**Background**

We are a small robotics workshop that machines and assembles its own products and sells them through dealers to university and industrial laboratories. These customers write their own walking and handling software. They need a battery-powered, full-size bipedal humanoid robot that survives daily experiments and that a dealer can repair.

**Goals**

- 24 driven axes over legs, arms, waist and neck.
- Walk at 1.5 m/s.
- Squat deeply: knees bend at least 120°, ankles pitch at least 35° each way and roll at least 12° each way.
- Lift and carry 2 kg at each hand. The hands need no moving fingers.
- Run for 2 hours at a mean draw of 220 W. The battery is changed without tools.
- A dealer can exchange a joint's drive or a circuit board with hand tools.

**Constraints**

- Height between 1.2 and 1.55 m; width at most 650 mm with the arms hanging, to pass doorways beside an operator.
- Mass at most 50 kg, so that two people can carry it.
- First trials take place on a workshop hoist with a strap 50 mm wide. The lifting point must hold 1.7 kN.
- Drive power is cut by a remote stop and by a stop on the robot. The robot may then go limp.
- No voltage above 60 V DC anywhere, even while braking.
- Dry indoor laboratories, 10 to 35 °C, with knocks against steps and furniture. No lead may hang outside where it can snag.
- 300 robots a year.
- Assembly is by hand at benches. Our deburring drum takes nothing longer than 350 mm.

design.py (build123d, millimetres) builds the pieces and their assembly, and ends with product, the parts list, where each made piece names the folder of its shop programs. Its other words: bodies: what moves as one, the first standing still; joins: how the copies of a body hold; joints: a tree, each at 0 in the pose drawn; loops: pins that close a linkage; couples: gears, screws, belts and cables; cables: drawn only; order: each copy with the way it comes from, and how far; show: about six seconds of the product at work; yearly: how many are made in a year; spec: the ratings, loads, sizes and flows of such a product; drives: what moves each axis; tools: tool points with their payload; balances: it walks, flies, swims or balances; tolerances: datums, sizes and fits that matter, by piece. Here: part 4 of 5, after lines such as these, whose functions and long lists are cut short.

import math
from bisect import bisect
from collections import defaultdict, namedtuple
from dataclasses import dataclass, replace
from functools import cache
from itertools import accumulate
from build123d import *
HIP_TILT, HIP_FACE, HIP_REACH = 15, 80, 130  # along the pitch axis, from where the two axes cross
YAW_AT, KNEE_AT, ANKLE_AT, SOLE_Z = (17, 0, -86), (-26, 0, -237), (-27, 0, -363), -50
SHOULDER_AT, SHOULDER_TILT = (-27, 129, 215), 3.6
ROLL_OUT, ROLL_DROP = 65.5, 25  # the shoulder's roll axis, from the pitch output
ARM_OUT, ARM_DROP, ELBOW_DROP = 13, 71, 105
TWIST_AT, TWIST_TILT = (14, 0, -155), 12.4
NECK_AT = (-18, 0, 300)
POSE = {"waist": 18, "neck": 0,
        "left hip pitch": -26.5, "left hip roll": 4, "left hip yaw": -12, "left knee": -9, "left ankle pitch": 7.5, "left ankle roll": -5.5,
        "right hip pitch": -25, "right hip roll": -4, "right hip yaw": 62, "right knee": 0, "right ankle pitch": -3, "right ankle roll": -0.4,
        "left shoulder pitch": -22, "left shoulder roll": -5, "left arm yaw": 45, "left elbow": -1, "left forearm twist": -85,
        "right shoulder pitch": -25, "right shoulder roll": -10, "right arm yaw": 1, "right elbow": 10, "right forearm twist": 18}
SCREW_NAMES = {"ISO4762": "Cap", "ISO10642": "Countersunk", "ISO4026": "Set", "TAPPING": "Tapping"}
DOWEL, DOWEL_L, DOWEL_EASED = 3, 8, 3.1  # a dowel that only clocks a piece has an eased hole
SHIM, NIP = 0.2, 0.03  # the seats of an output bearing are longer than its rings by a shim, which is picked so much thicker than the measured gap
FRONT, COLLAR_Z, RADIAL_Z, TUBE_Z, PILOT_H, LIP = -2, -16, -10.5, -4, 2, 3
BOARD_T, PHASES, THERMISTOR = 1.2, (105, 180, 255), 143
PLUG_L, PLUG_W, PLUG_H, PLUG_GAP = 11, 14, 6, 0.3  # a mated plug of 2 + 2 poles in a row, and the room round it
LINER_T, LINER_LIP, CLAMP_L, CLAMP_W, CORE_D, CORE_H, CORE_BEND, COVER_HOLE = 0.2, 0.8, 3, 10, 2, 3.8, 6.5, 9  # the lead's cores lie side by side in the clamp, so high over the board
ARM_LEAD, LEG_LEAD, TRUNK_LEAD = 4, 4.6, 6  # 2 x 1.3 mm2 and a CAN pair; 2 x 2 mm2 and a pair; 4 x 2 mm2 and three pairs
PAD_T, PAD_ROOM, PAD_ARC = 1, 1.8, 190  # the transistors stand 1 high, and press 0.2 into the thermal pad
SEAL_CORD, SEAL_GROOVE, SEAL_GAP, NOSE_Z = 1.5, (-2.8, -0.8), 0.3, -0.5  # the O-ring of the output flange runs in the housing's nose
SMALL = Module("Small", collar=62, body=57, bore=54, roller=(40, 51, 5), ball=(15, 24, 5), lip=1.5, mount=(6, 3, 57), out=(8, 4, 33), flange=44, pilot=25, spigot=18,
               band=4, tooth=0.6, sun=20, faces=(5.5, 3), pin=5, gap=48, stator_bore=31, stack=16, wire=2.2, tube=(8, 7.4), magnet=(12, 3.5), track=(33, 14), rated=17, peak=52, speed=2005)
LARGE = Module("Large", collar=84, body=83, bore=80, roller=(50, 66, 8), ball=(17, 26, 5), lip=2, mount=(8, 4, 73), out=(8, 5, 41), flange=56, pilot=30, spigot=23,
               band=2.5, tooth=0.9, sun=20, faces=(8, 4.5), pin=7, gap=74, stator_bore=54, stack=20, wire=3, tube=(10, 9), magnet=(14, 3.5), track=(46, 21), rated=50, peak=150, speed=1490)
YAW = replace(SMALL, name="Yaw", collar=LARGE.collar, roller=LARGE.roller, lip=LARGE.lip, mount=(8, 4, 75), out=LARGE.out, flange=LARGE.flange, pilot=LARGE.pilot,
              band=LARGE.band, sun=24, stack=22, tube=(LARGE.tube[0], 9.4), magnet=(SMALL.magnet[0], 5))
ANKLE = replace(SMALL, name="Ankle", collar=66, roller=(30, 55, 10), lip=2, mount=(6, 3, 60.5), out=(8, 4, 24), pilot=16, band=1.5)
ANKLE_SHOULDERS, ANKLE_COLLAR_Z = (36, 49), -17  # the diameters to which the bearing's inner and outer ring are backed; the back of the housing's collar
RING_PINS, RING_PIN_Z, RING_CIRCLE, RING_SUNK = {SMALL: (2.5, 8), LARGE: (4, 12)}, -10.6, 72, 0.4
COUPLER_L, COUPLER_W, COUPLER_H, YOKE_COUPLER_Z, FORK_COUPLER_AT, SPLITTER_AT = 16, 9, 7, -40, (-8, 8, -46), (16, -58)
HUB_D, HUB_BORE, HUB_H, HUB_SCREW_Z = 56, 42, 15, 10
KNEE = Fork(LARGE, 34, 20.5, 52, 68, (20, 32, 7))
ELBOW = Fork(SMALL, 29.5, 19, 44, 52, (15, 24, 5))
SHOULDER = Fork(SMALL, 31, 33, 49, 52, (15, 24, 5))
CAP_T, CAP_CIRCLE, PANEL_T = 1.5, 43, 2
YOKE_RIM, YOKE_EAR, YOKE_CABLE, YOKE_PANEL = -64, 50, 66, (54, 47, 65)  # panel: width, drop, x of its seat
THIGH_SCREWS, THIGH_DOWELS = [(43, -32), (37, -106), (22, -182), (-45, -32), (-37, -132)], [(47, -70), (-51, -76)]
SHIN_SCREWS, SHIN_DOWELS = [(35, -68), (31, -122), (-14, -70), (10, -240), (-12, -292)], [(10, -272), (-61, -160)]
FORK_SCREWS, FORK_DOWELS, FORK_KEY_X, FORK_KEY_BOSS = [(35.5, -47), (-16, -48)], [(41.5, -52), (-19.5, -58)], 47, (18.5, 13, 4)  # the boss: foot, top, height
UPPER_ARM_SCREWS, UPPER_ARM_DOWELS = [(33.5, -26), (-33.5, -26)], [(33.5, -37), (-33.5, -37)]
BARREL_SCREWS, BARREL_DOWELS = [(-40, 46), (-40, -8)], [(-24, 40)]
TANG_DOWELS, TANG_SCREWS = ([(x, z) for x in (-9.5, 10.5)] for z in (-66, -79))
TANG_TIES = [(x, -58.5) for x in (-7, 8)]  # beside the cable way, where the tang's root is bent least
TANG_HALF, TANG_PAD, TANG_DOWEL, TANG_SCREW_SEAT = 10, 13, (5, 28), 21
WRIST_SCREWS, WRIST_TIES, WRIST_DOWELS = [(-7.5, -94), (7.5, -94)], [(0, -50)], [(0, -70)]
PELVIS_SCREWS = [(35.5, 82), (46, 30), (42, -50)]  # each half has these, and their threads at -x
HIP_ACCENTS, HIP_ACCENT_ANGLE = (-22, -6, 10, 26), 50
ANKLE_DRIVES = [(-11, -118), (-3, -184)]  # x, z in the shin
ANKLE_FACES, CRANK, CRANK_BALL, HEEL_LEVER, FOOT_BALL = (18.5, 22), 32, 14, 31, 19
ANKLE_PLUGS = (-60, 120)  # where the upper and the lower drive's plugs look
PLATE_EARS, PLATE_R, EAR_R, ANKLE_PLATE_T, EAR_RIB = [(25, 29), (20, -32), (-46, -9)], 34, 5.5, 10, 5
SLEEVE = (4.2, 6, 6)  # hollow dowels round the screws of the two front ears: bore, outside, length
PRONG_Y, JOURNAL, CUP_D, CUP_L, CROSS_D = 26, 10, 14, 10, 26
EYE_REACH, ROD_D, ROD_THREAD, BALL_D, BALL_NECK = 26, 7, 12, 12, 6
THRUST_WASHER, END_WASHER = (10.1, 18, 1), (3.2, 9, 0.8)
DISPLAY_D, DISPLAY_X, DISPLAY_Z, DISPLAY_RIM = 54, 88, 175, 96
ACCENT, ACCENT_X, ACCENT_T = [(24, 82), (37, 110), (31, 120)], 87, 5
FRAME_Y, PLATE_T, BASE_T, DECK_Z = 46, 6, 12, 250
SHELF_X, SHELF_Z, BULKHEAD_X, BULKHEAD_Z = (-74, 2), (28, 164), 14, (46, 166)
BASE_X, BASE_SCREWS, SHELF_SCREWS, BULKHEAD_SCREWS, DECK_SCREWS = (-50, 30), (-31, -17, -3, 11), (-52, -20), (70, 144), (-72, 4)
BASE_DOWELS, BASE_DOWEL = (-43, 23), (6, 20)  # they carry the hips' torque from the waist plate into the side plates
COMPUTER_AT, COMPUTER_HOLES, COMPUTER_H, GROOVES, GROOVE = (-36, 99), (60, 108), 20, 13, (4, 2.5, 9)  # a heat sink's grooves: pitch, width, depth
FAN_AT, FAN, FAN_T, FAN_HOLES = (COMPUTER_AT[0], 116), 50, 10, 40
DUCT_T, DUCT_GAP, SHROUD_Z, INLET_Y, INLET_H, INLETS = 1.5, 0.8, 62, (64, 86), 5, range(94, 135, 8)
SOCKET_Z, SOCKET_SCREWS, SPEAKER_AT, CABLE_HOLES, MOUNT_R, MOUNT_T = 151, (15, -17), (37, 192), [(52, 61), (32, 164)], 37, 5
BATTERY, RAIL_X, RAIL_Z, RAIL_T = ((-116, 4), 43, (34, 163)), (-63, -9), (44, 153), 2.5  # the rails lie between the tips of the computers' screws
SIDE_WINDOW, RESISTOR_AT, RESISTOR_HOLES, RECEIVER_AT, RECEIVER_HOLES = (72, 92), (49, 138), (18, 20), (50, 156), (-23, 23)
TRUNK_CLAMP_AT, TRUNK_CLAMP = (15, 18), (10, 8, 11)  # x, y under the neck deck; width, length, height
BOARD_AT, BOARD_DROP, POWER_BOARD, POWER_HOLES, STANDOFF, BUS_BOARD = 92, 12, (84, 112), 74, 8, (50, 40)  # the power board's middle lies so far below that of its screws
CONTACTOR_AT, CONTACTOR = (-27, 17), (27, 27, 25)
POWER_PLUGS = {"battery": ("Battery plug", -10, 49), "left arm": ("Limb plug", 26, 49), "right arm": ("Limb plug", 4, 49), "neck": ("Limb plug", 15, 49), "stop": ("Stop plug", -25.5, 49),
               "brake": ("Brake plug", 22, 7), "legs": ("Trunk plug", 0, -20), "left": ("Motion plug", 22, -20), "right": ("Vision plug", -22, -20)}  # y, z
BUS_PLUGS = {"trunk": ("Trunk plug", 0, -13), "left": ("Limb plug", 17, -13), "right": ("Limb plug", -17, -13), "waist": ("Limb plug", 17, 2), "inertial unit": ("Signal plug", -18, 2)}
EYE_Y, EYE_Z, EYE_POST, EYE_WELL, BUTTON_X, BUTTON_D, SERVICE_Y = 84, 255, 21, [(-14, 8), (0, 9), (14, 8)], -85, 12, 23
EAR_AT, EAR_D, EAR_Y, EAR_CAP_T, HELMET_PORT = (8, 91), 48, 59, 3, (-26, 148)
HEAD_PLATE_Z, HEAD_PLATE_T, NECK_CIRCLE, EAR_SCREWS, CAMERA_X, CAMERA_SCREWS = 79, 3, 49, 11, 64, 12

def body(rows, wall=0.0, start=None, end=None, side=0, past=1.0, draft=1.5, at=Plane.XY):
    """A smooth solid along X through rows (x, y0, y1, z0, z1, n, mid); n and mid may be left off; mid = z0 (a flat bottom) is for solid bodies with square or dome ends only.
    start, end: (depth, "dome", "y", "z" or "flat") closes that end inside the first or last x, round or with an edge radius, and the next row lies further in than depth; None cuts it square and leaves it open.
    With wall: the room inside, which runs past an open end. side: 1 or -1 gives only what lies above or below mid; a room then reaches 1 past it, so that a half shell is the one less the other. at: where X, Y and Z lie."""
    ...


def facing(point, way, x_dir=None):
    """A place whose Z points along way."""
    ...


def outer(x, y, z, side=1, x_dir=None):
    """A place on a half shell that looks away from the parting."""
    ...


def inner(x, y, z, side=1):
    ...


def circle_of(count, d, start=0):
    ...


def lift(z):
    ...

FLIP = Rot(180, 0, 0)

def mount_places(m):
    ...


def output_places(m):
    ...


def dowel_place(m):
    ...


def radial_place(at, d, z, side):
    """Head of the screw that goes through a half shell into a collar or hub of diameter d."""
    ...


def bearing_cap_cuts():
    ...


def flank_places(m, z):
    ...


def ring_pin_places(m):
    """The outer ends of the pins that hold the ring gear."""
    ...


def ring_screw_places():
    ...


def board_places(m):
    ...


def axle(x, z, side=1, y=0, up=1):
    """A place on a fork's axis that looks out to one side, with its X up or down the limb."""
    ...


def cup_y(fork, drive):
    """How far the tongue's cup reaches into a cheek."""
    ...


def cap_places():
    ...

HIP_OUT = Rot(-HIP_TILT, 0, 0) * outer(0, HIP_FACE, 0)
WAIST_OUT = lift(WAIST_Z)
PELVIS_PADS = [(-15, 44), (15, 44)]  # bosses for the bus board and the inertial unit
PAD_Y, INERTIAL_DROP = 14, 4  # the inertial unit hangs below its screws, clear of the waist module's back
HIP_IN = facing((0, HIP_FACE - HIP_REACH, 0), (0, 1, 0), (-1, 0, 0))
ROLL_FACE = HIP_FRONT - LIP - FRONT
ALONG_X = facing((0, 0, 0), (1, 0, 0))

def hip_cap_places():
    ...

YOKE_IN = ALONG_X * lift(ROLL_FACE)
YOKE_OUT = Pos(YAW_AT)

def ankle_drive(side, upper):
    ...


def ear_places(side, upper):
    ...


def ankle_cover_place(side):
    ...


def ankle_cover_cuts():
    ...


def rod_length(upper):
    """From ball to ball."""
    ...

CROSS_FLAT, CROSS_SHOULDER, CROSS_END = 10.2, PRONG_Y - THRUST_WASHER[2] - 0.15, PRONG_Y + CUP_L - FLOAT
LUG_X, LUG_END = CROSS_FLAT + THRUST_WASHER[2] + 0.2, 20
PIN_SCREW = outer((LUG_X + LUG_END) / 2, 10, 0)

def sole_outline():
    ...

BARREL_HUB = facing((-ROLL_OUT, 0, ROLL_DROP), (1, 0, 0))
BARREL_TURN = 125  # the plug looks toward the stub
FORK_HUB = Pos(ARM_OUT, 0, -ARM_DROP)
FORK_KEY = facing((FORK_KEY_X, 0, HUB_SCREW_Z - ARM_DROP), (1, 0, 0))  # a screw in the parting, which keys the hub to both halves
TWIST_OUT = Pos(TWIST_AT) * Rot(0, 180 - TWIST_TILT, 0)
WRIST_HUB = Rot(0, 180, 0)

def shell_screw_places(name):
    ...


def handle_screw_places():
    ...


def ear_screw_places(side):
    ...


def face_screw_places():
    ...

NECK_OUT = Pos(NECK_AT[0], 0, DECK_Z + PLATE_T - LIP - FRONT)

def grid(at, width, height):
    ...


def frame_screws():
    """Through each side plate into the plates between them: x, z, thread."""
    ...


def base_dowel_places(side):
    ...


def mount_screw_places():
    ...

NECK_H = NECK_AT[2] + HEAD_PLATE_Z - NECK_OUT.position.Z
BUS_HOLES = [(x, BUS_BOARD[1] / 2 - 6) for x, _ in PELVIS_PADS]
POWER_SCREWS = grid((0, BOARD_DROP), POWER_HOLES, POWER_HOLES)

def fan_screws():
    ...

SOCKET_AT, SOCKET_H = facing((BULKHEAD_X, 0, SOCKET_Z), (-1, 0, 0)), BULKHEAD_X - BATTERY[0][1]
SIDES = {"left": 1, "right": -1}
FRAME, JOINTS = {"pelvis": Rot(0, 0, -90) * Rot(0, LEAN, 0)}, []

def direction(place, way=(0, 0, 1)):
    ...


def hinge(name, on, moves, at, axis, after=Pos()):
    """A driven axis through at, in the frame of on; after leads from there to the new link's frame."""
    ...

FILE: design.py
def skeleton():
    JOINTS.clear()
    hinge("waist", "pelvis", "torso", WAIST_OUT, (0, 0, 1))
    hinge("neck", "torso", "head", Pos(NECK_AT), (0, 0, 1))
    for s, k in SIDES.items():
        tilt = Rot(-HIP_TILT if k > 0 else 180 + HIP_TILT, 0, 0)
        hinge(f"{s} hip pitch", "pelvis", f"{s} hip", tilt * Pos(0, HIP_FACE, 0), (0, k, 0), Pos(0, HIP_REACH - HIP_FACE, 0))
        hinge(f"{s} hip roll", f"{s} hip", f"{s} yoke", Pos(ROLL_FACE, 0, 0) * tilt.inverse(), (k, 0, 0), Pos(-ROLL_FACE, 0, 0))
        hinge(f"{s} hip yaw", f"{s} yoke", f"{s} thigh", YOKE_OUT, (0, 0, k))
        hinge(f"{s} knee", f"{s} thigh", f"{s} shin", Pos(KNEE_AT), (0, 1, 0))
        hinge(f"{s} ankle pitch", f"{s} shin", f"{s} ankle cross", Pos(ANKLE_AT), (0, 1, 0))
        hinge(f"{s} ankle roll", f"{s} ankle cross", f"{s} foot", Pos(), (k, 0, 0))
        x, y, z = SHOULDER_AT
        hinge(f"{s} shoulder pitch", "torso", f"{s} shoulder", Pos(x, k * y, z) * Rot(0, 0, 90 * k) * Rot(0, -SHOULDER_TILT, 0), (k, 0, 0), Pos(ROLL_OUT, 0, -ROLL_DROP))
        hinge(f"{s} shoulder roll", f"{s} shoulder", f"{s} fork", Pos(), (0, -1, 0))
        hinge(f"{s} arm yaw", f"{s} fork", f"{s} upper arm", FORK_HUB * Rot(0, 0, -90 * k), (0, 0, k))
        hinge(f"{s} elbow", f"{s} upper arm", f"{s} forearm", lift(-ELBOW_DROP), (0, 1, 0))
        hinge(f"{s} forearm twist", f"{s} forearm", f"{s} wrist", Pos(TWIST_AT) * Rot(0, -TWIST_TILT, 0), (0, 0, k), Rot(0, 0, -90))


skeleton()
FRAME["pelvis"] = lift(-min((FRAME[f"{s} foot"] * lift(SOLE_Z) * sole_outline()).bounding_box().min.Z for s in SIDES)) * FRAME["pelvis"]
skeleton()

# ---- Where the copies go, what holds them, and the order in which they are fitted
PLACES, BODIES, JOINS, ORDER, COUPLES, LOOPS, DRIVES, CABLES, SCREWS, MOTORS = defaultdict(list), {"pelvis": []}, [], [], [], [], [], [], {}, {}
X, Y, Z = Vector(1, 0, 0), Vector(0, 1, 0), Vector(0, 0, 1)


def put(piece, body, place):
    PLACES[piece].append(place)
    BODIES.setdefault(body, []).append(name := f"{piece}-{len(PLACES[piece])}")
    return name


class Bench:
    """The steps of a group that is built aside, or with no name, of the robot itself."""

    def __init__(self, name=None):
        self.name, self.steps = name, [] if name else ORDER

    def bring(self, names, way, travel=80):
        self.steps.append({"put": names, "from": way, "travel": travel} if any("put" in step for step in self.steps) else {"put": names})

    def fit(self, piece, body, place, way=Z, travel=80, to=None, by=None):
        """One copy, which comes from way in its own frame; to and by name a join."""
        name = put(piece, body, place)
        self.bring([name], direction(place, way), travel)
        if to:
            JOINS.append([name, to, by])
        return name

    def screws(self, body, places, d, length, standard="ISO4762", deep=0):
        """Screws into metal have thread lock; those that pass through plastics, a dry nylon patch."""
        size = f"{'M' * (standard != 'TAPPING')}{d}x{length}"
        piece = f"{SCREW_NAMES[standard]} screw {size}"
        SCREWS[piece] = {"bought": f"{standard} {size}", "finish": "zinc steel" if d == 2 else "blackened steel"}
        self.bring([put(piece, body, p) for p in places], direction(places[0]), length + 2 + deep)

    def dowels(self, body, places, to, piece="Dowel", length=DOWEL_L):
        if names := [put(piece, body, p) for p in places]:
            self.bring(names, direction(places[0]), length)
            JOINS.extend([name, to, "press"] for name in names)

    def bearing(self, piece, place, way, inside, outside):
        """inside, outside: the body of each ring, and the copy that it is pressed to, if any."""
        names = [put(f"{piece} {ring} ring", body, place) for ring, (body, _) in (("inner", inside), ("outer", outside))]
        self.bring(names, direction(place, way))
        JOINS.extend([name, seat, "press"] for name, (_, seat) in zip(names, (inside, outside)) if seat)
        return names[1]

    def group(self, other, place, way=Z, travel=90):
        ORDER.append({"group": other.name, "steps": other.steps})
        self.bring([f"@{other.name}"], direction(place, way), travel)


def flanged_front(bench, m, joint, on, moves, fixed, turning):
    """Housing, ring gear, output bearing, carrier and flange; gives the copies of housing, carrier and tube."""
    output = Bench(f"{joint} output")
    front, shim = LARGE.name if m is YAW else m.name, lift(m.roller_z - SHIM)
    housing = bench.fit(f"{m.name} housing", on, fixed)
    if m is YAW:
        bench.fit("Yaw ring gear", on, fixed, to=housing, by="press")
        bench.fit("Large outer shim", on, fixed * shim)
        head = Bench(f"{joint} carrier")
        carrier = head.fit("Yaw output carrier", moves, turning)
        head.fit("Large inner shim", moves, turning * shim)
        head.bearing(f"{front} output bearing", fixed * lift(m.roller_z), Z, (moves, carrier), (on, housing))
        bench.group(head, fixed)
    else:
        bench.bearing(f"{front} output bearing", fixed * lift(m.roller_z), -Z, (moves, None), (on, housing))
        inner_ring, length = BODIES[moves][-1], RING_PINS[m][1]
        if m is SMALL:
            bench.fit("Small outer shim", on, fixed * shim, -Z)
        bench.fit(f"{m.name} ring gear", on, fixed, -Z)
        for p in ring_pin_places(m):
            bench.dowels(on, [fixed * p * lift(-length)], housing, f"{m.name} ring pin", length)
        if m is LARGE:
            bench.screws(on, [fixed * p for p in ring_screw_places()], 3, 12, "ISO10642")
        bench.fit(f"{m.name} inner shim", moves, turning * shim, -Z)
        carrier = bench.fit(f"{m.name} output carrier", moves, turning, -Z, to=inner_ring, by="press")
    flange = output.fit(f"{m.name} output flange", moves, turning, to=carrier, by="press")
    output.fit(f"{front} output seal", moves, turning * lift(sum(SEAL_GROOVE) / 2), travel=8)
    output.dowels(moves, [turning * dowel_place(m) * lift(m.flange_z)], flange)
    tube = output.fit(f"{m.name} cable tube", moves, turning, -Z, to=flange, by="glue")
    bench.group(output, fixed)
    return housing, carrier, tube


def ankle_front(bench, m, joint, on, moves, fixed, turning):
    """The same for an ankle drive, which has no flange."""
    output = Bench(f"{joint} output")
    housing = bench.fit("Ankle housing", on, fixed)
    ring = bench.fit("Ankle ring gear", on, fixed, to=housing, by="press")
    bench.fit("Ankle outer shim", on, fixed * lift(m.roller_z - SHIM))
    carrier = output.fit("Ankle output carrier", moves, turning)
    output.bearing("Ankle output bearing", fixed * lift(m.roller_z), Z, (moves, carrier), (on, ring))
    output.dowels(moves, [turning * dowel_place(m) * lift(-DOWEL_L / 2)], carrier)
    tube = output.fit("Small cable tube", moves, turning, -Z, to=carrier, by="glue")
    bench.group(output, fixed)
    return housing, carrier, tube


def module(m, joint, fixed, turning, lead="plug"):
    """A joint module, built from its front, one press at a time: the housing at fixed, the output flange at turning.
    lead: what runs in its bore ends in a "plug" on its board, or passes "through" its cover; None if the bore is empty."""
    axis = next(j for j in JOINTS if j["name"] == joint)
    on, moves = (axis["moves"], axis["on"]) if joint.endswith(("yaw", "knee", "elbow")) else (axis["on"], axis["moves"])
    rotor_body, stage_body, bench = f"{joint} rotor", f"{joint} first stage", Bench(f"{joint} module")
    housing, carrier, tube = (ankle_front if m is ANKLE else flanged_front)(bench, m, joint, on, moves, fixed, turning)
    m = SMALL if m is ANKLE else m
    core, size, rear = m.core, m.core.name, fixed * lift(m.core_z)
    stage = bench.fit(f"{m.name} first carrier", stage_body, turning, -Z)
    wall = bench.fit(f"{size} gear wall", on, fixed * lift(m.wall_z - core.wall_z), -Z, to=housing, by="glue")
    spindle = Bench(f"{joint} spindle")
    shaft = spindle.fit(f"{m.name} rotor shaft", rotor_body, fixed)
    rotor = spindle.fit(f"{m.name} rotor", rotor_body, fixed, to=shaft, by="glue")
    spindle.bearing(f"{size} rotor bearing", fixed * lift(m.front_z), Z, (rotor_body, shaft), (on, wall))
    rear_ring = spindle.bearing(f"{size} rotor bearing", fixed * lift(m.rear_z - m.ball[2]), -Z, (rotor_body, shaft), (on, None))
    sun = spindle.fit(f"{m.name} sun gear", rotor_body, fixed, to=shaft, by="press")
    spindle.fit(f"{LARGE.name if m is YAW else m.name} tube bush", rotor_body, fixed * lift(m.end_z), -Z, 10, shaft, "press")
    bench.group(spindle, fixed, -Z)
    bench.fit(f"{size} wave washer", on, fixed * lift(m.end_z + 1), -Z)
    back = Bench(f"{joint} stator")
    shield = back.fit(f"{size} end shield", on, rear, to=rear_ring, by="glue")  # the adhesive sets under the washer's preload
    stator = back.fit(f"{m.name} stator", on, fixed, to=shield, by="glue")
    bench.group(back, fixed, -Z)
    JOINS.append([shield, housing, "glue"])
    for p in flank_places(m, m.lock_z):
        bench.screws(on, [fixed * p], 2, 5, "ISO4026")
    bench.fit(f"{size} rotor encoder ring", rotor_body, rear, -Z, to=shaft, by="glue")
    bench.fit(f"{m.name} output encoder ring", moves, turning, -Z, to=tube, by="glue")
    board = bench.fit(f"{size} driver board", on, fixed * lift(m.board_z) * FLIP)
    bench.fit(f"{size} side plug", on, rear, -Z, to=board, by="solder")
    if lead:
        bench.fit(f"{m.name} tube liner", moves, turning, -Z, to=tube, by="press")
    if lead == "plug":
        clamp = fixed * Pos(m.clamp_x, 0, m.board_z - BOARD_T) * FLIP
        bench.fit("Centre plug", on, clamp * Pos(CLAMP_L + PLUG_GAP, 0, 0), to=board, by="solder")
        bench.fit("Lead clamp", on, clamp, to=board, by="glue")
    lid = Bench(f"{joint} cover")
    cover = lid.fit(f"{size} rear cover", on, rear)
    lid.fit(f"{size} thermal pad", on, fixed * lift(m.board_z - BOARD_T - PAD_ROOM), travel=10, to=cover, by="glue")
    if lead == "through":
        lid.fit("Lead grommet", on, fixed * lift(m.hood_z), -Z, 10, cover, "snap")
    bench.group(lid, fixed, -Z)
    bench.screws(on, [fixed * p * lift(m.back_z + 2.4) * FLIP for p in board_places(m)], 2, 6)
    for follower, leader, ratio, gears in ((stage_body, joint, m.stage if on == axis["on"] else -m.stage, [stage, carrier]), (rotor_body, stage_body, m.stage, [sun, stage])):
        JOINTS.append({"name": follower, "type": "hinge", "on": on, "moves": follower, "at": rear.position, "axis": axis["axis"]})
        COUPLES.append({"follows": follower, "drive": leader, "ratio": ratio, "between": gears, "unit": True})
    MOTORS[joint] = (core, on, rear, [stator, rotor])
    return bench


def bolt_head(bench, body, at):
    """The screws of a yaw module's bearing cap go on through its head into both half shells."""
    bench.fit("Yaw bearing cap", body, at, travel=20)
    bench.screws(body, [at * cut.at for cut in bearing_cap_cuts()], YAW.mount[1], 25, "ISO10642")


def drive(joint, motor=None, count=1, **more):
    m, _, _, parts = MOTORS[motor or joint]
    DRIVES.append({"joint": joint, "by": parts, "rated": round(count * m.rated), "peak": round(count * m.peak), "speed": round(m.speed * (2 / count if motor else 1)), "brake": False, **more})


def mount(bench, m, joint, fixed, turning, travel=90, length=None, **more):
    """A module goes in behind a lip and is screwed to it."""
    bench.group(module(m, joint, fixed, turning, **more), fixed, -Z, travel)
    bench.screws(MOTORS[joint][1], [fixed * p * lift(FRONT + LIP) for p in mount_places(m)], m.mount[1], length or 2 * m.mount[1] + 2, "ISO10642")


def bolt_output(bench, m, body, at, grip=None, standard="ISO4762"):
    grip = grip or m.grip
    bench.screws(body, [at * p * lift(grip) for p in output_places(m)], m.out[1], 2 * int((grip - m.carrier_z - 0.5) / 2), standard)

def radial_screw(bench, body, at, side, hub=False):
    place = radial_place(at, HUB_D, HUB_SCREW_Z, side) if hub else radial_place(at, SMALL.collar, RADIAL_Z, side)
    bench.screws(body, [place], 4, 10 if hub else 8, "ISO10642")


def parting_dowels(bench, body, dowels, side, to):
    bench.dowels(body, [FRAME[body] * inner(x, DOWEL_L / 2, z, side) for x, z in dowels], to)


def parting_screws(bench, body, screws, side, d, seat, length):
    bench.screws(body, [FRAME[body] * outer(x, seat, z, side) for x, z in screws], d, length, deep=25)


def hub(bench, body, at):
    bench.fit("Hub", body, at, travel=30)
    bolt_output(bench, SMALL, body, at)


def idler(bench, fork, piece, tongue, half, cheek_body, side):
    bench.bearing(piece, FRAME[tongue] * outer(0, cup_y(fork, False) + 1, 0, side), Z, (tongue, half), (cheek_body, None))


def idler_half(piece, fork, tongue, cheek_body):
    """The bearing is pressed onto the bare half, with the anvil inside its cup, so that no force goes through a module."""
    bench = Bench(f"{tongue} idler half")
    idler(bench, fork, "Arm idler", tongue, bench.fit(piece, tongue, FRAME[tongue]), cheek_body, -1)
    return bench


def joint_caps(bench, fork, body, z):
    for side in (1, -1):
        seat = FRAME[body] * axle(0, z, side, fork.half - CAP_T)
        bench.fit("Joint cap", body, seat, travel=8)
        bench.screws(body, [seat * p * lift(CAP_T) for p in cap_places()], 2, 5, "ISO10642")


robot = Bench()


def pelvis():
    frame = FRAME["pelvis"]
    halves = {s: (Bench(f"{s} pelvis half"), frame * Rot(0, 0, 90 - 90 * k)) for s, k in SIDES.items()}
    for s, (bench, half) in halves.items():
        bench.fit("Pelvis half", "pelvis", half)
        mount(bench, LARGE, f"{s} hip pitch", half * HIP_OUT, FRAME[f"{s} hip"] * HIP_IN)
        if s == "left":
            board = bench.fit("Bus board", "pelvis", frame * BUS_AT)
            for kind, x, y in BUS_PLUGS.values():
                bench.fit(kind, "pelvis", frame * BUS_AT * Pos(x, y, 1.6), to=board, by="solder")
        else:
            bench.fit("Inertial unit", "pelvis", half * inner(0, PAD_Y, PELVIS_PADS[0][1] - INERTIAL_DROP))
        bench.screws("pelvis", [half * inner(x, PAD_Y - (1.6 if s == "left" else 2), z) for x, z in PELVIS_PADS], 3, 8)
    robot.group(halves["left"][0], frame)
    robot.group(module(YAW, "waist", frame * WAIST_OUT, FRAME["torso"], lead="through"), frame, -Y)
    robot.group(halves["right"][0], frame, -Y)
    for _, half in halves.values():
        robot.screws("pelvis", [half * outer(x, 8, z) for x, z in PELVIS_SCREWS], 4, 16, deep=25)
    bolt_head(robot, "pelvis", frame * WAIST_OUT)


def hip(s, k):
    body, frame = f"{s} hip", FRAME[f"{s} hip"]
    robot.fit("Hip bracket", body, frame, Y)
    bolt_output(robot, LARGE, body, frame * HIP_IN, standard="ISO10642")
    mount(robot, LARGE, f"{s} hip roll", frame * facing((ROLL_FACE, 0, 0), (1, 0, 0), (0, 1, 0)), FRAME[f"{s} yoke"] * YOKE_IN, 110)
    cap = robot.fit("Hip cap", body, frame, -X, 100)
    robot.screws(body, [frame * p for p in hip_cap_places()], 2.5, 8)
    for x in HIP_ACCENTS:
        robot.fit("Hip accent", body, frame * Rot(k * HIP_ACCENT_ANGLE, 0, 0) * Pos(x, 0, 0), Y, 10, cap, "glue")


def foot(s):
    body, cross_body, frame, bench = f"{s} foot", f"{s} ankle cross", FRAME[f"{s} foot"], Bench(f"{s} foot")
    joint = Bench(f"{s} cross")
    cross = joint.fit("Ankle cross", cross_body, FRAME[cross_body] * Rot(90, 0, 0))
    for k in (1, -1):
        joint.fit("Needle cup", cross_body, FRAME[cross_body] * facing((k * (CROSS_FLAT - CUP_L), 0, 0), (k, 0, 0)), to=cross, by="press")
        joint.fit("Thrust washer", cross_body, FRAME[cross_body] * facing((k * CROSS_FLAT, 0, 0), (k, 0, 0)), travel=20)
        joint.fit("Thrust washer", cross_body, FRAME[cross_body] * outer(0, CROSS_SHOULDER, 0, k), travel=20)
    base = bench.fit("Foot plate", body, frame)
    bench.group(joint, frame)
    bench.fit("Ankle pin", body, frame * ALONG_X * lift(-LUG_END), travel=45)
    bench.screws(body, [frame * PIN_SCREW], 4, 5, "ISO4026")
    sole = bench.fit("Sole", body, frame * lift(SOLE_Z), -Z, 20, base, "glue")
    return bench, sole


def crank_place(s, side, upper):
    """Where the rod's length puts the crank; also the two balls' places."""
    drive_at = FRAME[f"{s} shin"] * ankle_drive(side, upper)
    low = FRAME[f"{s} foot"] * outer(-HEEL_LEVER, FOOT_BALL, 0, side)
    x, y, z = (drive_at.inverse() * low).position
    reach = math.hypot(x, y)
    swing = math.acos((reach ** 2 + CRANK ** 2 + (z - CRANK_BALL) ** 2 - rod_length(upper) ** 2) / (2 * CRANK * reach))
    crank = drive_at * Rot(0, 0, math.degrees(math.atan2(y, x) + side * swing))
    return crank, crank * Pos(CRANK, 0, CRANK_BALL), low


def ankle_unit(s, side, upper):
    """An ankle module on its plate, with crank and rod."""
    name, shin = f"{s} {'upper' if upper else 'lower'} ankle", f"{s} shin"
    crank_body, rod_body, bench = f"{name} crank", f"{name} rod", Bench(f"{name} drive")
    at = FRAME[shin] * ankle_drive(side, upper)
    crank, high, low = crank_place(s, side, upper)
    along = (low.position - high.position).normalized()
    JOINTS.append({"name": crank_body, "type": "hinge", "on": shin, "moves": crank_body, "at": at.position, "axis": direction(FRAME[shin], Y)})
    JOINTS.append({"name": rod_body, "type": "ball", "on": crank_body, "moves": rod_body, "at": high.position, "axis": along})
    LOOPS.append({"between": [rod_body, f"{s} foot"], "type": "ball", "at": low.position, "axis": direction(low)})
    x, z = ANKLE_DRIVES[not upper]
    seat = bench.fit(f"Ankle plate {'A' if side > 0 else 'B'}", shin, FRAME[shin] * inner(x, side * (ANKLE_FACES[not upper] + FRONT + LIP) + ANKLE_PLATE_T * (side < 0), z))
    mount(bench, ANKLE, crank_body, at * Rot(0, 0, ANKLE_PLUGS[not upper] * side), crank, length=FRONT + LIP - ANKLE_COLLAR_Z, lead=None)
    JOINS.append([f"Ankle output bearing outer ring-{len(PLACES['Ankle housing'])}", seat, "press"])
    bench.fit("Ankle inner shim", crank_body, crank * lift(ANKLE.flange_z))
    bench.fit("Ankle crank", crank_body, crank)
    bolt_output(bench, ANKLE, crank_body, crank)
    ends = []
    for end, ball, body, way in (("Crank", high, crank_body, along), ("Foot", low, f"{s} foot", -along)):
        stud = Vector(direction(ball))
        ends.append([put(f"{end} rod end ball", body, ball), put(f"{end} rod end eye", rod_body, Plane(ball.position, way, stud - way * stud.dot(way)).location)])
    bench.bring(ends[0], direction(high), 20)
    bench.fit("Long push rod" if upper else "Short push rod", rod_body, Plane(high.position + along * EYE_REACH, z_dir=along).location, travel=20)
    bench.fit("Rod lock nut", rod_body, Plane(low.position - along * EYE_REACH, z_dir=-along).location, -Z, 20)
    bench.bring(ends[1], tuple(along), 20)
    return bench


def shin(s, k):
    body, frame, halves = f"{s} shin", FRAME[f"{s} shin"], []
    for which, side in (("inner", -k), ("outer", k)):
        bench, upper = Bench(f"{s} {which} shin"), which == "inner"
        half = bench.fit(f"{s.title()} {which} shin", body, frame)
        bench.fit("Ankle cover", body, frame * ankle_cover_place(side), travel=8)
        bench.screws(body, [frame * ankle_cover_place(side) * cut.at for cut in ankle_cover_cuts()], 2, 5, "ISO10642")
        bench.fit("Needle cup", body, frame * outer(ANKLE_AT[0], PRONG_Y, ANKLE_AT[2], side), -Z, 20, half, "press")
        if upper:
            mount(bench, LARGE, f"{s} knee", frame * axle(0, 0, side, KNEE.face, -1), FRAME[f"{s} thigh"] * axle(KNEE_AT[0], KNEE_AT[2], side, KNEE.face))
            parting_dowels(bench, body, SHIN_DOWELS, side, half)
        else:
            idler(bench, KNEE, "Knee idler", body, half, f"{s} thigh", side)
            bench.fit("Lead splitter", body, frame * facing((SPLITTER_AT[0], side * (KNEE.tongue - 3), SPLITTER_AT[1]), (0, -side, 0), (0, 0, 1)), travel=30, to=half, by="glue")
        bench.dowels(body, [frame * p * lift(-SLEEVE[2] / 2) for p in ear_places(side, upper)[:2]], half, "Hollow dowel")
        bench.group(ankle_unit(s, side, upper), frame, -side * Y)
        bench.screws(body, [frame * p * lift(ANKLE_PLATE_T) for p in ear_places(side, upper)], 4, ANKLE_PLATE_T + 10)
        halves.append((bench, half))
    leg, sole = foot(s)
    shoe = leg.fit("Shoe", f"{s} foot", FRAME[f"{s} foot"], to=sole, by="glue")
    leg.steps[-1] = {"put": [shoe], "path": [direction(FRAME[f"{s} foot"], move) for move in ((0, 0, 7), (190, 0, 0))]}
    for piece, way in (("Toe cap", X), ("Heel cap", -X)):
        leg.fit(piece, f"{s} foot", FRAME[f"{s} foot"], way, 110, shoe, "glue")
    leg.group(halves[0][0], frame, -k * Y)
    leg.group(halves[1][0], frame, k * Y)
    parting_screws(leg, body, SHIN_SCREWS, -k, 4, 12, 20)
    leg.fit("Heel shaft", f"{s} foot", FRAME[f"{s} foot"] * outer(-HEEL_LEVER, 0, 0, k), travel=60)
    for side in (1, -1):
        end = FRAME[f"{s} foot"] * outer(-HEEL_LEVER, FOOT_BALL + BALL_NECK, 0, side)
        leg.fit("End washer", f"{s} foot", end, travel=20)
        leg.screws(f"{s} foot", [end * lift(END_WASHER[2])], 3, 6)
    leg.fit("Kneecap", body, frame, X, 30, halves[0][1], "glue")
    # Both motors share pitch and roll, and each axis names one of them; the torques hold for one axis at a time
    drive(f"{s} ankle pitch", f"{s} upper ankle crank", 2 * HEEL_LEVER / CRANK, **{"with": f"{s} ankle roll"})
    drive(f"{s} ankle roll", f"{s} lower ankle crank", 2 * FOOT_BALL / CRANK, **{"with": f"{s} ankle pitch"})
    return leg


def leg(s, k):
    body, yoke_body, frame, bench = f"{s} thigh", f"{s} yoke", FRAME[f"{s} thigh"], shin(s, k)
    x, _, z = KNEE_AT
    first = bench.fit(f"{s.title()} inner thigh", body, frame, -k * Y)
    bolt_output(bench, LARGE, body, frame * axle(x, z, -k, KNEE.face))
    parting_dowels(bench, body, THIGH_DOWELS, -k, first)
    bench.group(module(YAW, f"{s} hip yaw", frame, FRAME[yoke_body] * YOKE_OUT), frame, k * Y)
    second = bench.fit(f"{s.title()} outer thigh", body, frame, k * Y)
    parting_screws(bench, body, THIGH_SCREWS, -k, 4, 12, 20)
    bolt_head(bench, body, frame)
    for side, half in ((-k, first), (k, second)):
        bench.fit("Knee disc", body, frame * axle(x, z, side, KNEE.half - CAP_T), travel=8, to=half, by="glue")  # peelable tape
    yoke = bench.fit("Hip yoke", yoke_body, FRAME[yoke_body])
    bolt_output(bench, YAW, yoke_body, FRAME[yoke_body] * YOKE_OUT)
    robot.group(bench, FRAME[yoke_body], X, 120)
    bolt_output(robot, LARGE, yoke_body, FRAME[yoke_body] * YOKE_IN)
    robot.fit("Lead coupler", yoke_body, FRAME[yoke_body] * lift(YOKE_COUPLER_Z) * YOKE_IN * lift(LARGE.grip), travel=20, to=yoke, by="glue")
    robot.fit("Yoke panel", yoke_body, FRAME[yoke_body] * ALONG_X * lift(YOKE_PANEL[2]), travel=12, to=yoke, by="glue")  # peelable tape


def shoulder_out(k):
    x, y, z = SHOULDER_AT
    return Pos(x, k * y, z) * Rot(k * SHOULDER_TILT, 0, 0) * outer(0, 0, 0, k, (-k, 0, 0))


def torso():
    frame, side_y = FRAME["torso"], FRAME_Y + PLATE_T
    waist_plate = robot.fit("Waist plate", "torso", frame)
    bolt_output(robot, YAW, "torso", frame)
    rack = Bench("electronics")
    rack.fit("Bulkhead", "torso", frame * facing((BULKHEAD_X, 0, 0), (1, 0, 0), (0, 0, 1)))
    socket = frame * SOCKET_AT
    rack.fit("Battery socket", "torso", socket)
    rack.screws("torso", [socket * Pos(0, y, 2) for y in SOCKET_SCREWS], 3, 8)
    corners = [frame * POWER_AT * Pos(x, y, 0) for x, y in POWER_SCREWS]
    for corner in corners:
        rack.fit("Spacer", "torso", corner * lift(-STANDOFF))
    board = rack.fit("Power board", "torso", frame * POWER_AT)
    rack.screws("torso", [corner * lift(1.6) for corner in corners], 3, 16)
    for kind, x, y in (*POWER_PLUGS.values(), ("Contactor", *CONTACTOR_AT)):
        rack.fit(kind, "torso", frame * POWER_AT * Pos(x, y, 1.6), to=board, by="solder")
    for k in (1, -1):
        flank = Bench(f"{'left' if k > 0 else 'right'} side plate")
        side = flank.fit("Side plate", "torso", frame * inner(0, side_y if k > 0 else -FRAME_Y, 0))
        unit, (x, z), holes = ("Braking resistor", RESISTOR_AT, grid((0, 0), *RESISTOR_HOLES)[::3]) if k > 0 else ("Stop receiver", RECEIVER_AT, [(0, v) for v in RECEIVER_HOLES])
        flank.fit(unit, "torso", frame * inner(x, FRAME_Y, z, k))
        flank.screws("torso", [frame * inner(x, FRAME_Y, z, k) * Pos(u, v, 2) for u, v in holes], 3, 8)
        robot.group(flank, frame, k * Y)
        robot.screws("torso", [frame * outer(x, side_y, z, k) for x, z, d in frame_screws() if d == 5], 5, 16)
        robot.dowels("torso", [frame * p * lift(PLATE_T - BASE_DOWEL[1]) for p in base_dowel_places(k)], waist_plate, "Waist dowel", BASE_DOWEL[1])
        for z in RAIL_Z:
            robot.fit("Battery rail", "torso", frame * inner(0, FRAME_Y, z, k), -X, 120, to=side, by="glue")
        for x, z in CABLE_HOLES:
            robot.fit("Cable bush", "torso", frame * outer(x, side_y, z, k), travel=20, to=side, by="snap")
        if k > 0:
            robot.fit("Speaker", "torso", frame * outer(SPEAKER_AT[0], side_y, SPEAKER_AT[1]), to=side, by="glue")
            robot.group(rack, frame, -Y)
            for z in SHELF_Z:
                robot.fit("Battery shelf", "torso", frame * lift(z), -Y)
        robot.screws("torso", [frame * outer(x, side_y, z, k) for x, z, d in frame_screws() if d == 3], 3, 12)
    top = Bench("neck deck")
    deck = top.fit("Neck deck", "torso", frame * lift(DECK_Z))
    mount(top, SMALL, "neck", frame * NECK_OUT, FRAME["head"] * lift(HEAD_PLATE_Z - NECK_H), lead="through")
    for piece, y in (("Stop button", 0), ("Service socket", -SERVICE_Y)):
        top.fit(piece, "torso", frame * Pos(BUTTON_X, y, DECK_Z + PLATE_T))
        top.fit("Button nut", "torso", frame * Pos(BUTTON_X, y, DECK_Z) * Rot(180, 0, 30), travel=20)
    top.fit("Trunk clamp", "torso", frame * Pos(*TRUNK_CLAMP_AT, DECK_Z), -Z, 20, deck, "glue")
    robot.group(top, frame)
    robot.screws("torso", [frame * Pos(x, k * (FRAME_Y + PLATE_T / 2), DECK_Z + PLATE_T) for x in DECK_SCREWS for k in (1, -1)], 3, 12, "ISO10642")
    robot.fit("Handle", "torso", frame, -X)
    for s, k in SIDES.items():
        robot.screws("torso", [frame * p for p in handle_screw_places() if k * p.position.Y > 0], 4, 18)
        bench, at = Bench(f"{s} shoulder mount"), frame * shoulder_out(k)
        bench.fit("Shoulder mount", "torso", at)
        mount(bench, SMALL, f"{s} shoulder pitch", at * Rot(0, 0, 90 + 90 * k), FRAME[f"{s} shoulder"] * BARREL_HUB)
        robot.group(bench, frame, k * Y)
        robot.screws("torso", [at * p for p in mount_screw_places()], 4, 12)
        computer, fan_y = frame * outer(COMPUTER_AT[0], side_y, COMPUTER_AT[1], k), side_y + COMPUTER_H
        robot.fit("Motion computer" if k > 0 else "Vision computer", "torso", computer)
        robot.screws("torso", [computer * Pos(x, y, 2) for x, y in grid((0, 0), *COMPUTER_HOLES)], 3, 8)
        robot.fit("Fan", "torso", frame * outer(FAN_AT[0], fan_y, FAN_AT[1], k))
        robot.fit(f"{s.title()} air duct", "torso", frame, k * Y)
        robot.screws("torso", [frame * outer(x, fan_y + FAN_T + DUCT_T, z, k) for x, z in fan_screws()], 3, 16)
    robot.fit("Collar", "torso", frame, to=deck, by="glue")
    shells = {}
    for name, way in (("belly", X), ("chest", X), ("back", -X)):
        shells[name] = robot.fit(f"{name.title()} shell", "torso", frame, way, 130)
        if name == "back":
            robot.steps[-1] = {"put": [shells[name]], "path": [direction(frame, move) for move in ((-84, 0, 0), (-60, 0, -30))]}
        robot.screws("torso", [frame * p * lift(2) for p in shell_screw_places(name)], 3, 8)
    robot.fit("Display", "torso", frame * facing((DISPLAY_X, 0, DISPLAY_Z), (1, 0, 0)), travel=20, to=shells["chest"], by="glue")
    robot.fit("Chest accent", "torso", frame * Plane.YZ.offset(ACCENT_X).location, travel=20, to=shells["belly"], by="glue")
    for s, k in SIDES.items():
        robot.fit(f"{s.title()} vent grille", "torso", frame, X, 30, shells["chest"], "glue")
        robot.fit("Lifting eye", "torso", frame * Pos(SHOULDER_AT[0], k * EYE_Y, EYE_Z), travel=40)
    battery = robot.fit("Battery", "torso", frame, -X, 140)
    JOINS.extend([battery, f"Side plate-{n}", "snap"] for n in (1, 2))


def head():
    frame = FRAME["head"]
    foot_of_neck, top = frame * lift(HEAD_PLATE_Z - NECK_H), frame * lift(HEAD_PLATE_Z + HEAD_PLATE_T)
    robot.fit("Neck column", "head", foot_of_neck)
    bolt_output(robot, SMALL, "head", foot_of_neck)
    robot.fit("Head frame", "head", frame * lift(HEAD_PLATE_Z))
    robot.screws("head", [top * p for p in circle_of(4, NECK_CIRCLE, 45)], 3, 8)
    robot.fit("Depth camera", "head", frame * Pos(CAMERA_X, 0, HEAD_PLATE_Z), X)
    robot.screws("head", [top * Pos(CAMERA_X, k * CAMERA_SCREWS, 0) for k in (1, -1)], 3, 8)
    face = robot.fit("Face plate", "head", frame, X)
    robot.screws("head", [frame * p * lift(HEAD_PLATE_T) for p in face_screw_places()], 2.9, 9.5, "TAPPING")
    for s, k in SIDES.items():
        half = robot.fit(f"{s.title()} helmet half", "head", frame, k * Y)
        robot.screws("head", [frame * p for p in ear_screw_places(k)], 3, 6)
        robot.fit("Ear cap", "head", frame * outer(EAR_AT[0], EAR_Y + 6, EAR_AT[1], k), travel=10, to=half, by="glue")  # peelable tape
    for piece in ("Visor", "Brow window"):
        robot.fit(piece, "head", frame, X, 20, face, "glue")


def forearm(s):
    body, wrist, frame, bench = f"{s} forearm", f"{s} wrist", FRAME[f"{s} forearm"], Bench(f"{s} arm")
    first = bench.fit("Elbow drive half", body, frame)
    mount(bench, SMALL, f"{s} elbow", frame * axle(0, 0, 1, ELBOW.face, -1), FRAME[f"{s} upper arm"] * axle(0, -ELBOW_DROP, 1, ELBOW.face))
    bench.dowels(body, [frame * inner(x, TANG_DOWEL[1] / 2, z) for x, z in TANG_DOWELS], first, "Tang dowel", TANG_DOWEL[1])
    bench.group(idler_half("Elbow idler half", ELBOW, body, f"{s} upper arm"), frame, -Y)
    bench.screws(body, [frame * outer(x, TANG_HALF, z) for x, z in TANG_TIES], 3, 16, "ISO10642")
    twist = module(SMALL, f"{s} forearm twist", frame * TWIST_OUT, FRAME[wrist] * WRIST_HUB, lead=None)
    hub(twist, wrist, FRAME[wrist] * WRIST_HUB)
    twist.fit("Forearm threaded half", body, frame, -Y)
    radial_screw(twist, body, frame * TWIST_OUT, -1)
    bench.group(twist, frame, -Y)
    bench.fit("Forearm screwed half", body, frame, Y)
    parting_screws(bench, body, TANG_SCREWS, 1, 5, TANG_SCREW_SEAT, 40)
    radial_screw(bench, body, frame * TWIST_OUT, 1)
    back = bench.fit("Wrist back", wrist, FRAME[wrist], -Y)
    radial_screw(bench, wrist, FRAME[wrist] * WRIST_HUB, -1, hub=True)
    parting_dowels(bench, wrist, WRIST_DOWELS, -1, back)
    core = bench.fit("Fist core", wrist, FRAME[wrist], Y)
    bench.fit("Wrist front", wrist, FRAME[wrist], Y)
    radial_screw(bench, wrist, FRAME[wrist] * WRIST_HUB, 1, hub=True)
    parting_screws(bench, wrist, WRIST_TIES, 1, 3, 10, 16)
    parting_screws(bench, wrist, WRIST_SCREWS, 1, 3, 14, 25)
    bench.fit("Fist", wrist, FRAME[wrist], -Z, to=core, by="glue")
    return bench


def arm(s):
    shoulder, fork, upper = f"{s} shoulder", f"{s} fork", f"{s} upper arm"
    hub(robot, shoulder, FRAME[shoulder] * BARREL_HUB)
    barrel = Bench(f"{s} shoulder barrel")
    first = barrel.fit("Shoulder drive half", shoulder, FRAME[shoulder])
    mount(barrel, SMALL, f"{s} shoulder roll", FRAME[shoulder] * axle(0, 0, 1, SHOULDER.face, -1) * Rot(0, 0, BARREL_TURN), FRAME[fork] * axle(0, 0, 1, SHOULDER.face, -1))
    parting_dowels(barrel, shoulder, BARREL_DOWELS, 1, first)
    robot.group(barrel, FRAME[shoulder], Y)
    radial_screw(robot, shoulder, FRAME[shoulder] * BARREL_HUB, 1, hub=True)
    robot.group(idler_half("Shoulder idler half", SHOULDER, shoulder, fork), FRAME[shoulder], -Y)
    parting_screws(robot, shoulder, BARREL_SCREWS, 1, 3, 10, 16)
    radial_screw(robot, shoulder, FRAME[shoulder] * BARREL_HUB, -1, hub=True)
    bench = forearm(s)
    first = bench.fit("Upper arm drive half", upper, FRAME[upper], Y)
    bolt_output(bench, SMALL, upper, FRAME[upper] * axle(0, -ELBOW_DROP, 1, ELBOW.face))
    parting_dowels(bench, upper, UPPER_ARM_DOWELS, 1, first)
    bench.group(module(SMALL, f"{s} arm yaw", FRAME[upper] * Rot(0, 0, 180), FRAME[fork] * FORK_HUB), FRAME[upper], -Y)
    radial_screw(bench, upper, FRAME[upper], 1)
    bench.fit("Upper arm idler half", upper, FRAME[upper], -Y)
    parting_screws(bench, upper, UPPER_ARM_SCREWS, 1, 3, 10, 16)
    radial_screw(bench, upper, FRAME[upper], -1)
    joint_caps(bench, ELBOW, upper, -ELBOW_DROP)
    hub(bench, fork, FRAME[fork] * FORK_HUB)
    first = bench.fit("Fork drive half", fork, FRAME[fork], Y)
    parting_dowels(bench, fork, FORK_DOWELS, 1, first)
    bench.fit("Lead coupler", fork, FRAME[fork] * facing(FORK_COUPLER_AT, (1, 0, 0), (0, 1, 0)), -X, 40, first, "glue")
    radial_screw(bench, fork, FRAME[fork] * FORK_HUB, 1, hub=True)
    robot.group(bench, FRAME[fork], Y, 20)
    bolt_output(robot, SMALL, fork, FRAME[fork] * axle(0, 0, 1, SHOULDER.face, -1))
    robot.fit("Fork idler half", fork, FRAME[fork], -Y, 50)
    parting_screws(robot, fork, FORK_SCREWS, 1, 3, 10, 16)
    radial_screw(robot, fork, FRAME[fork] * FORK_HUB, -1, hub=True)
    robot.screws(fork, [FRAME[fork] * FORK_KEY], 4, 12)
    joint_caps(robot, SHOULDER, fork, 0)


BUS_AT = inner(0, PAD_Y, PELVIS_PADS[0][1] - BUS_HOLES[0][1])
POWER_AT = Pos(0, 0, BOARD_AT - BOARD_DROP) * Plane.YZ.offset(BULKHEAD_X + PLATE_T + STANDOFF).location
pelvis()
torso()
head()
for side_name, sign in SIDES.items():
    hip(side_name, sign)
    leg(side_name, sign)
for side_name in SIDES:
    arm(side_name)
for axis_name in POSE:
    if "ankle" not in axis_name:
        drive(axis_name)


# ---- Cables
# A lead is a loose bundle of fine-stranded PTFE cores with no jacket, so that its cores wind round each other as a joint turns; it is drawn as one round cable
# Its contacts are crimped on the bench. One end is threaded through the joint without its housing, and latches into that afterwards, so no plug passes a bore.
# It is laid untwisted with the joint in the middle of its range, and is held only by the clamp in the module's back and by the next plug, at least 90 further on; between them it slides.
# The trunk rises from the waist's grommet, between battery and bulkhead, to a clamp under the neck deck, and only then drops to its plug.
# At the end of a range its strands of 0.05 are sheared by 0.08 % at most. In the bores it touches PTFE alone, and outside them it wears a braided sleeve.


def via(body, *points):
    """Points of a cable, each x, y, z and its direction, in a link's frame."""
    return [[body, (FRAME[body] * Pos(p[:3])).position, direction(FRAME[body], Vector(p[3:]).normalized())] for p in points]


def plug(joint, face, leaving=False):
    """A cable's end at a module: in the centre, where its cores leave the bore, or on the front, rear or a flank of the side plug."""
    m, body, fixed, _ = MOTORS[joint]
    x, z = m.plug_r - LEG_LEAD / 2, m.board_z - BOARD_T
    point, out = {"centre": ((0, 0, z - CORE_H + CORE_BEND), Z), "front": ((x, 0, z + 4), Z), "rear": ((x - 0.4, 0, z - PLUG_H), -Z), "flank": ((x - 0.7, -PLUG_W / 2, z), -Y), "other flank": ((x - 0.7, PLUG_W / 2, z), Y)}[face]
    return [[body, (fixed * Pos(point)).position, direction(fixed, out if leaving else -out)]]


def cable(d, *runs):
    CABLES.append({"d": d, "finish": "black rubber", "through": [point for run in runs for point in run]})


def twin(d, run):
    """A red and a black lead side by side in the torso."""
    apart = Vector(direction(FRAME["torso"], Y)) * 0.55 * d
    for k, colour in ((1, "red"), (-1, "black")):
        CABLES.append({"d": d, "finish": f"{colour} rubber", "through": [[body, at + k * apart, way] for body, at, way in run]})


def cores(joint):
    """The last of a lead that comes through a joint: its cores lie side by side, and bend through the clamp into the centre plug."""
    m, body, fixed, _ = MOTORS[joint]
    z = m.board_z - BOARD_T - CORE_H
    cable(CORE_D, plug(joint, "centre"), [[body, (fixed * Pos(x, 0, z)).position, direction(fixed, X)] for x in (CORE_BEND, m.clamp_x + CLAMP_L + PLUG_GAP)])


def from_power_board(name, forward=False):
    """A cable's end at a plug, which it leaves upward or forward."""
    (x, _, middle), (_, y, z) = POWER_AT.position, POWER_PLUGS[name]
    return (x + 9.6, y, middle + z, 1, 0, 0) if forward else (x + 5.6, y, middle + z + 5.5, 0, 0, 1)
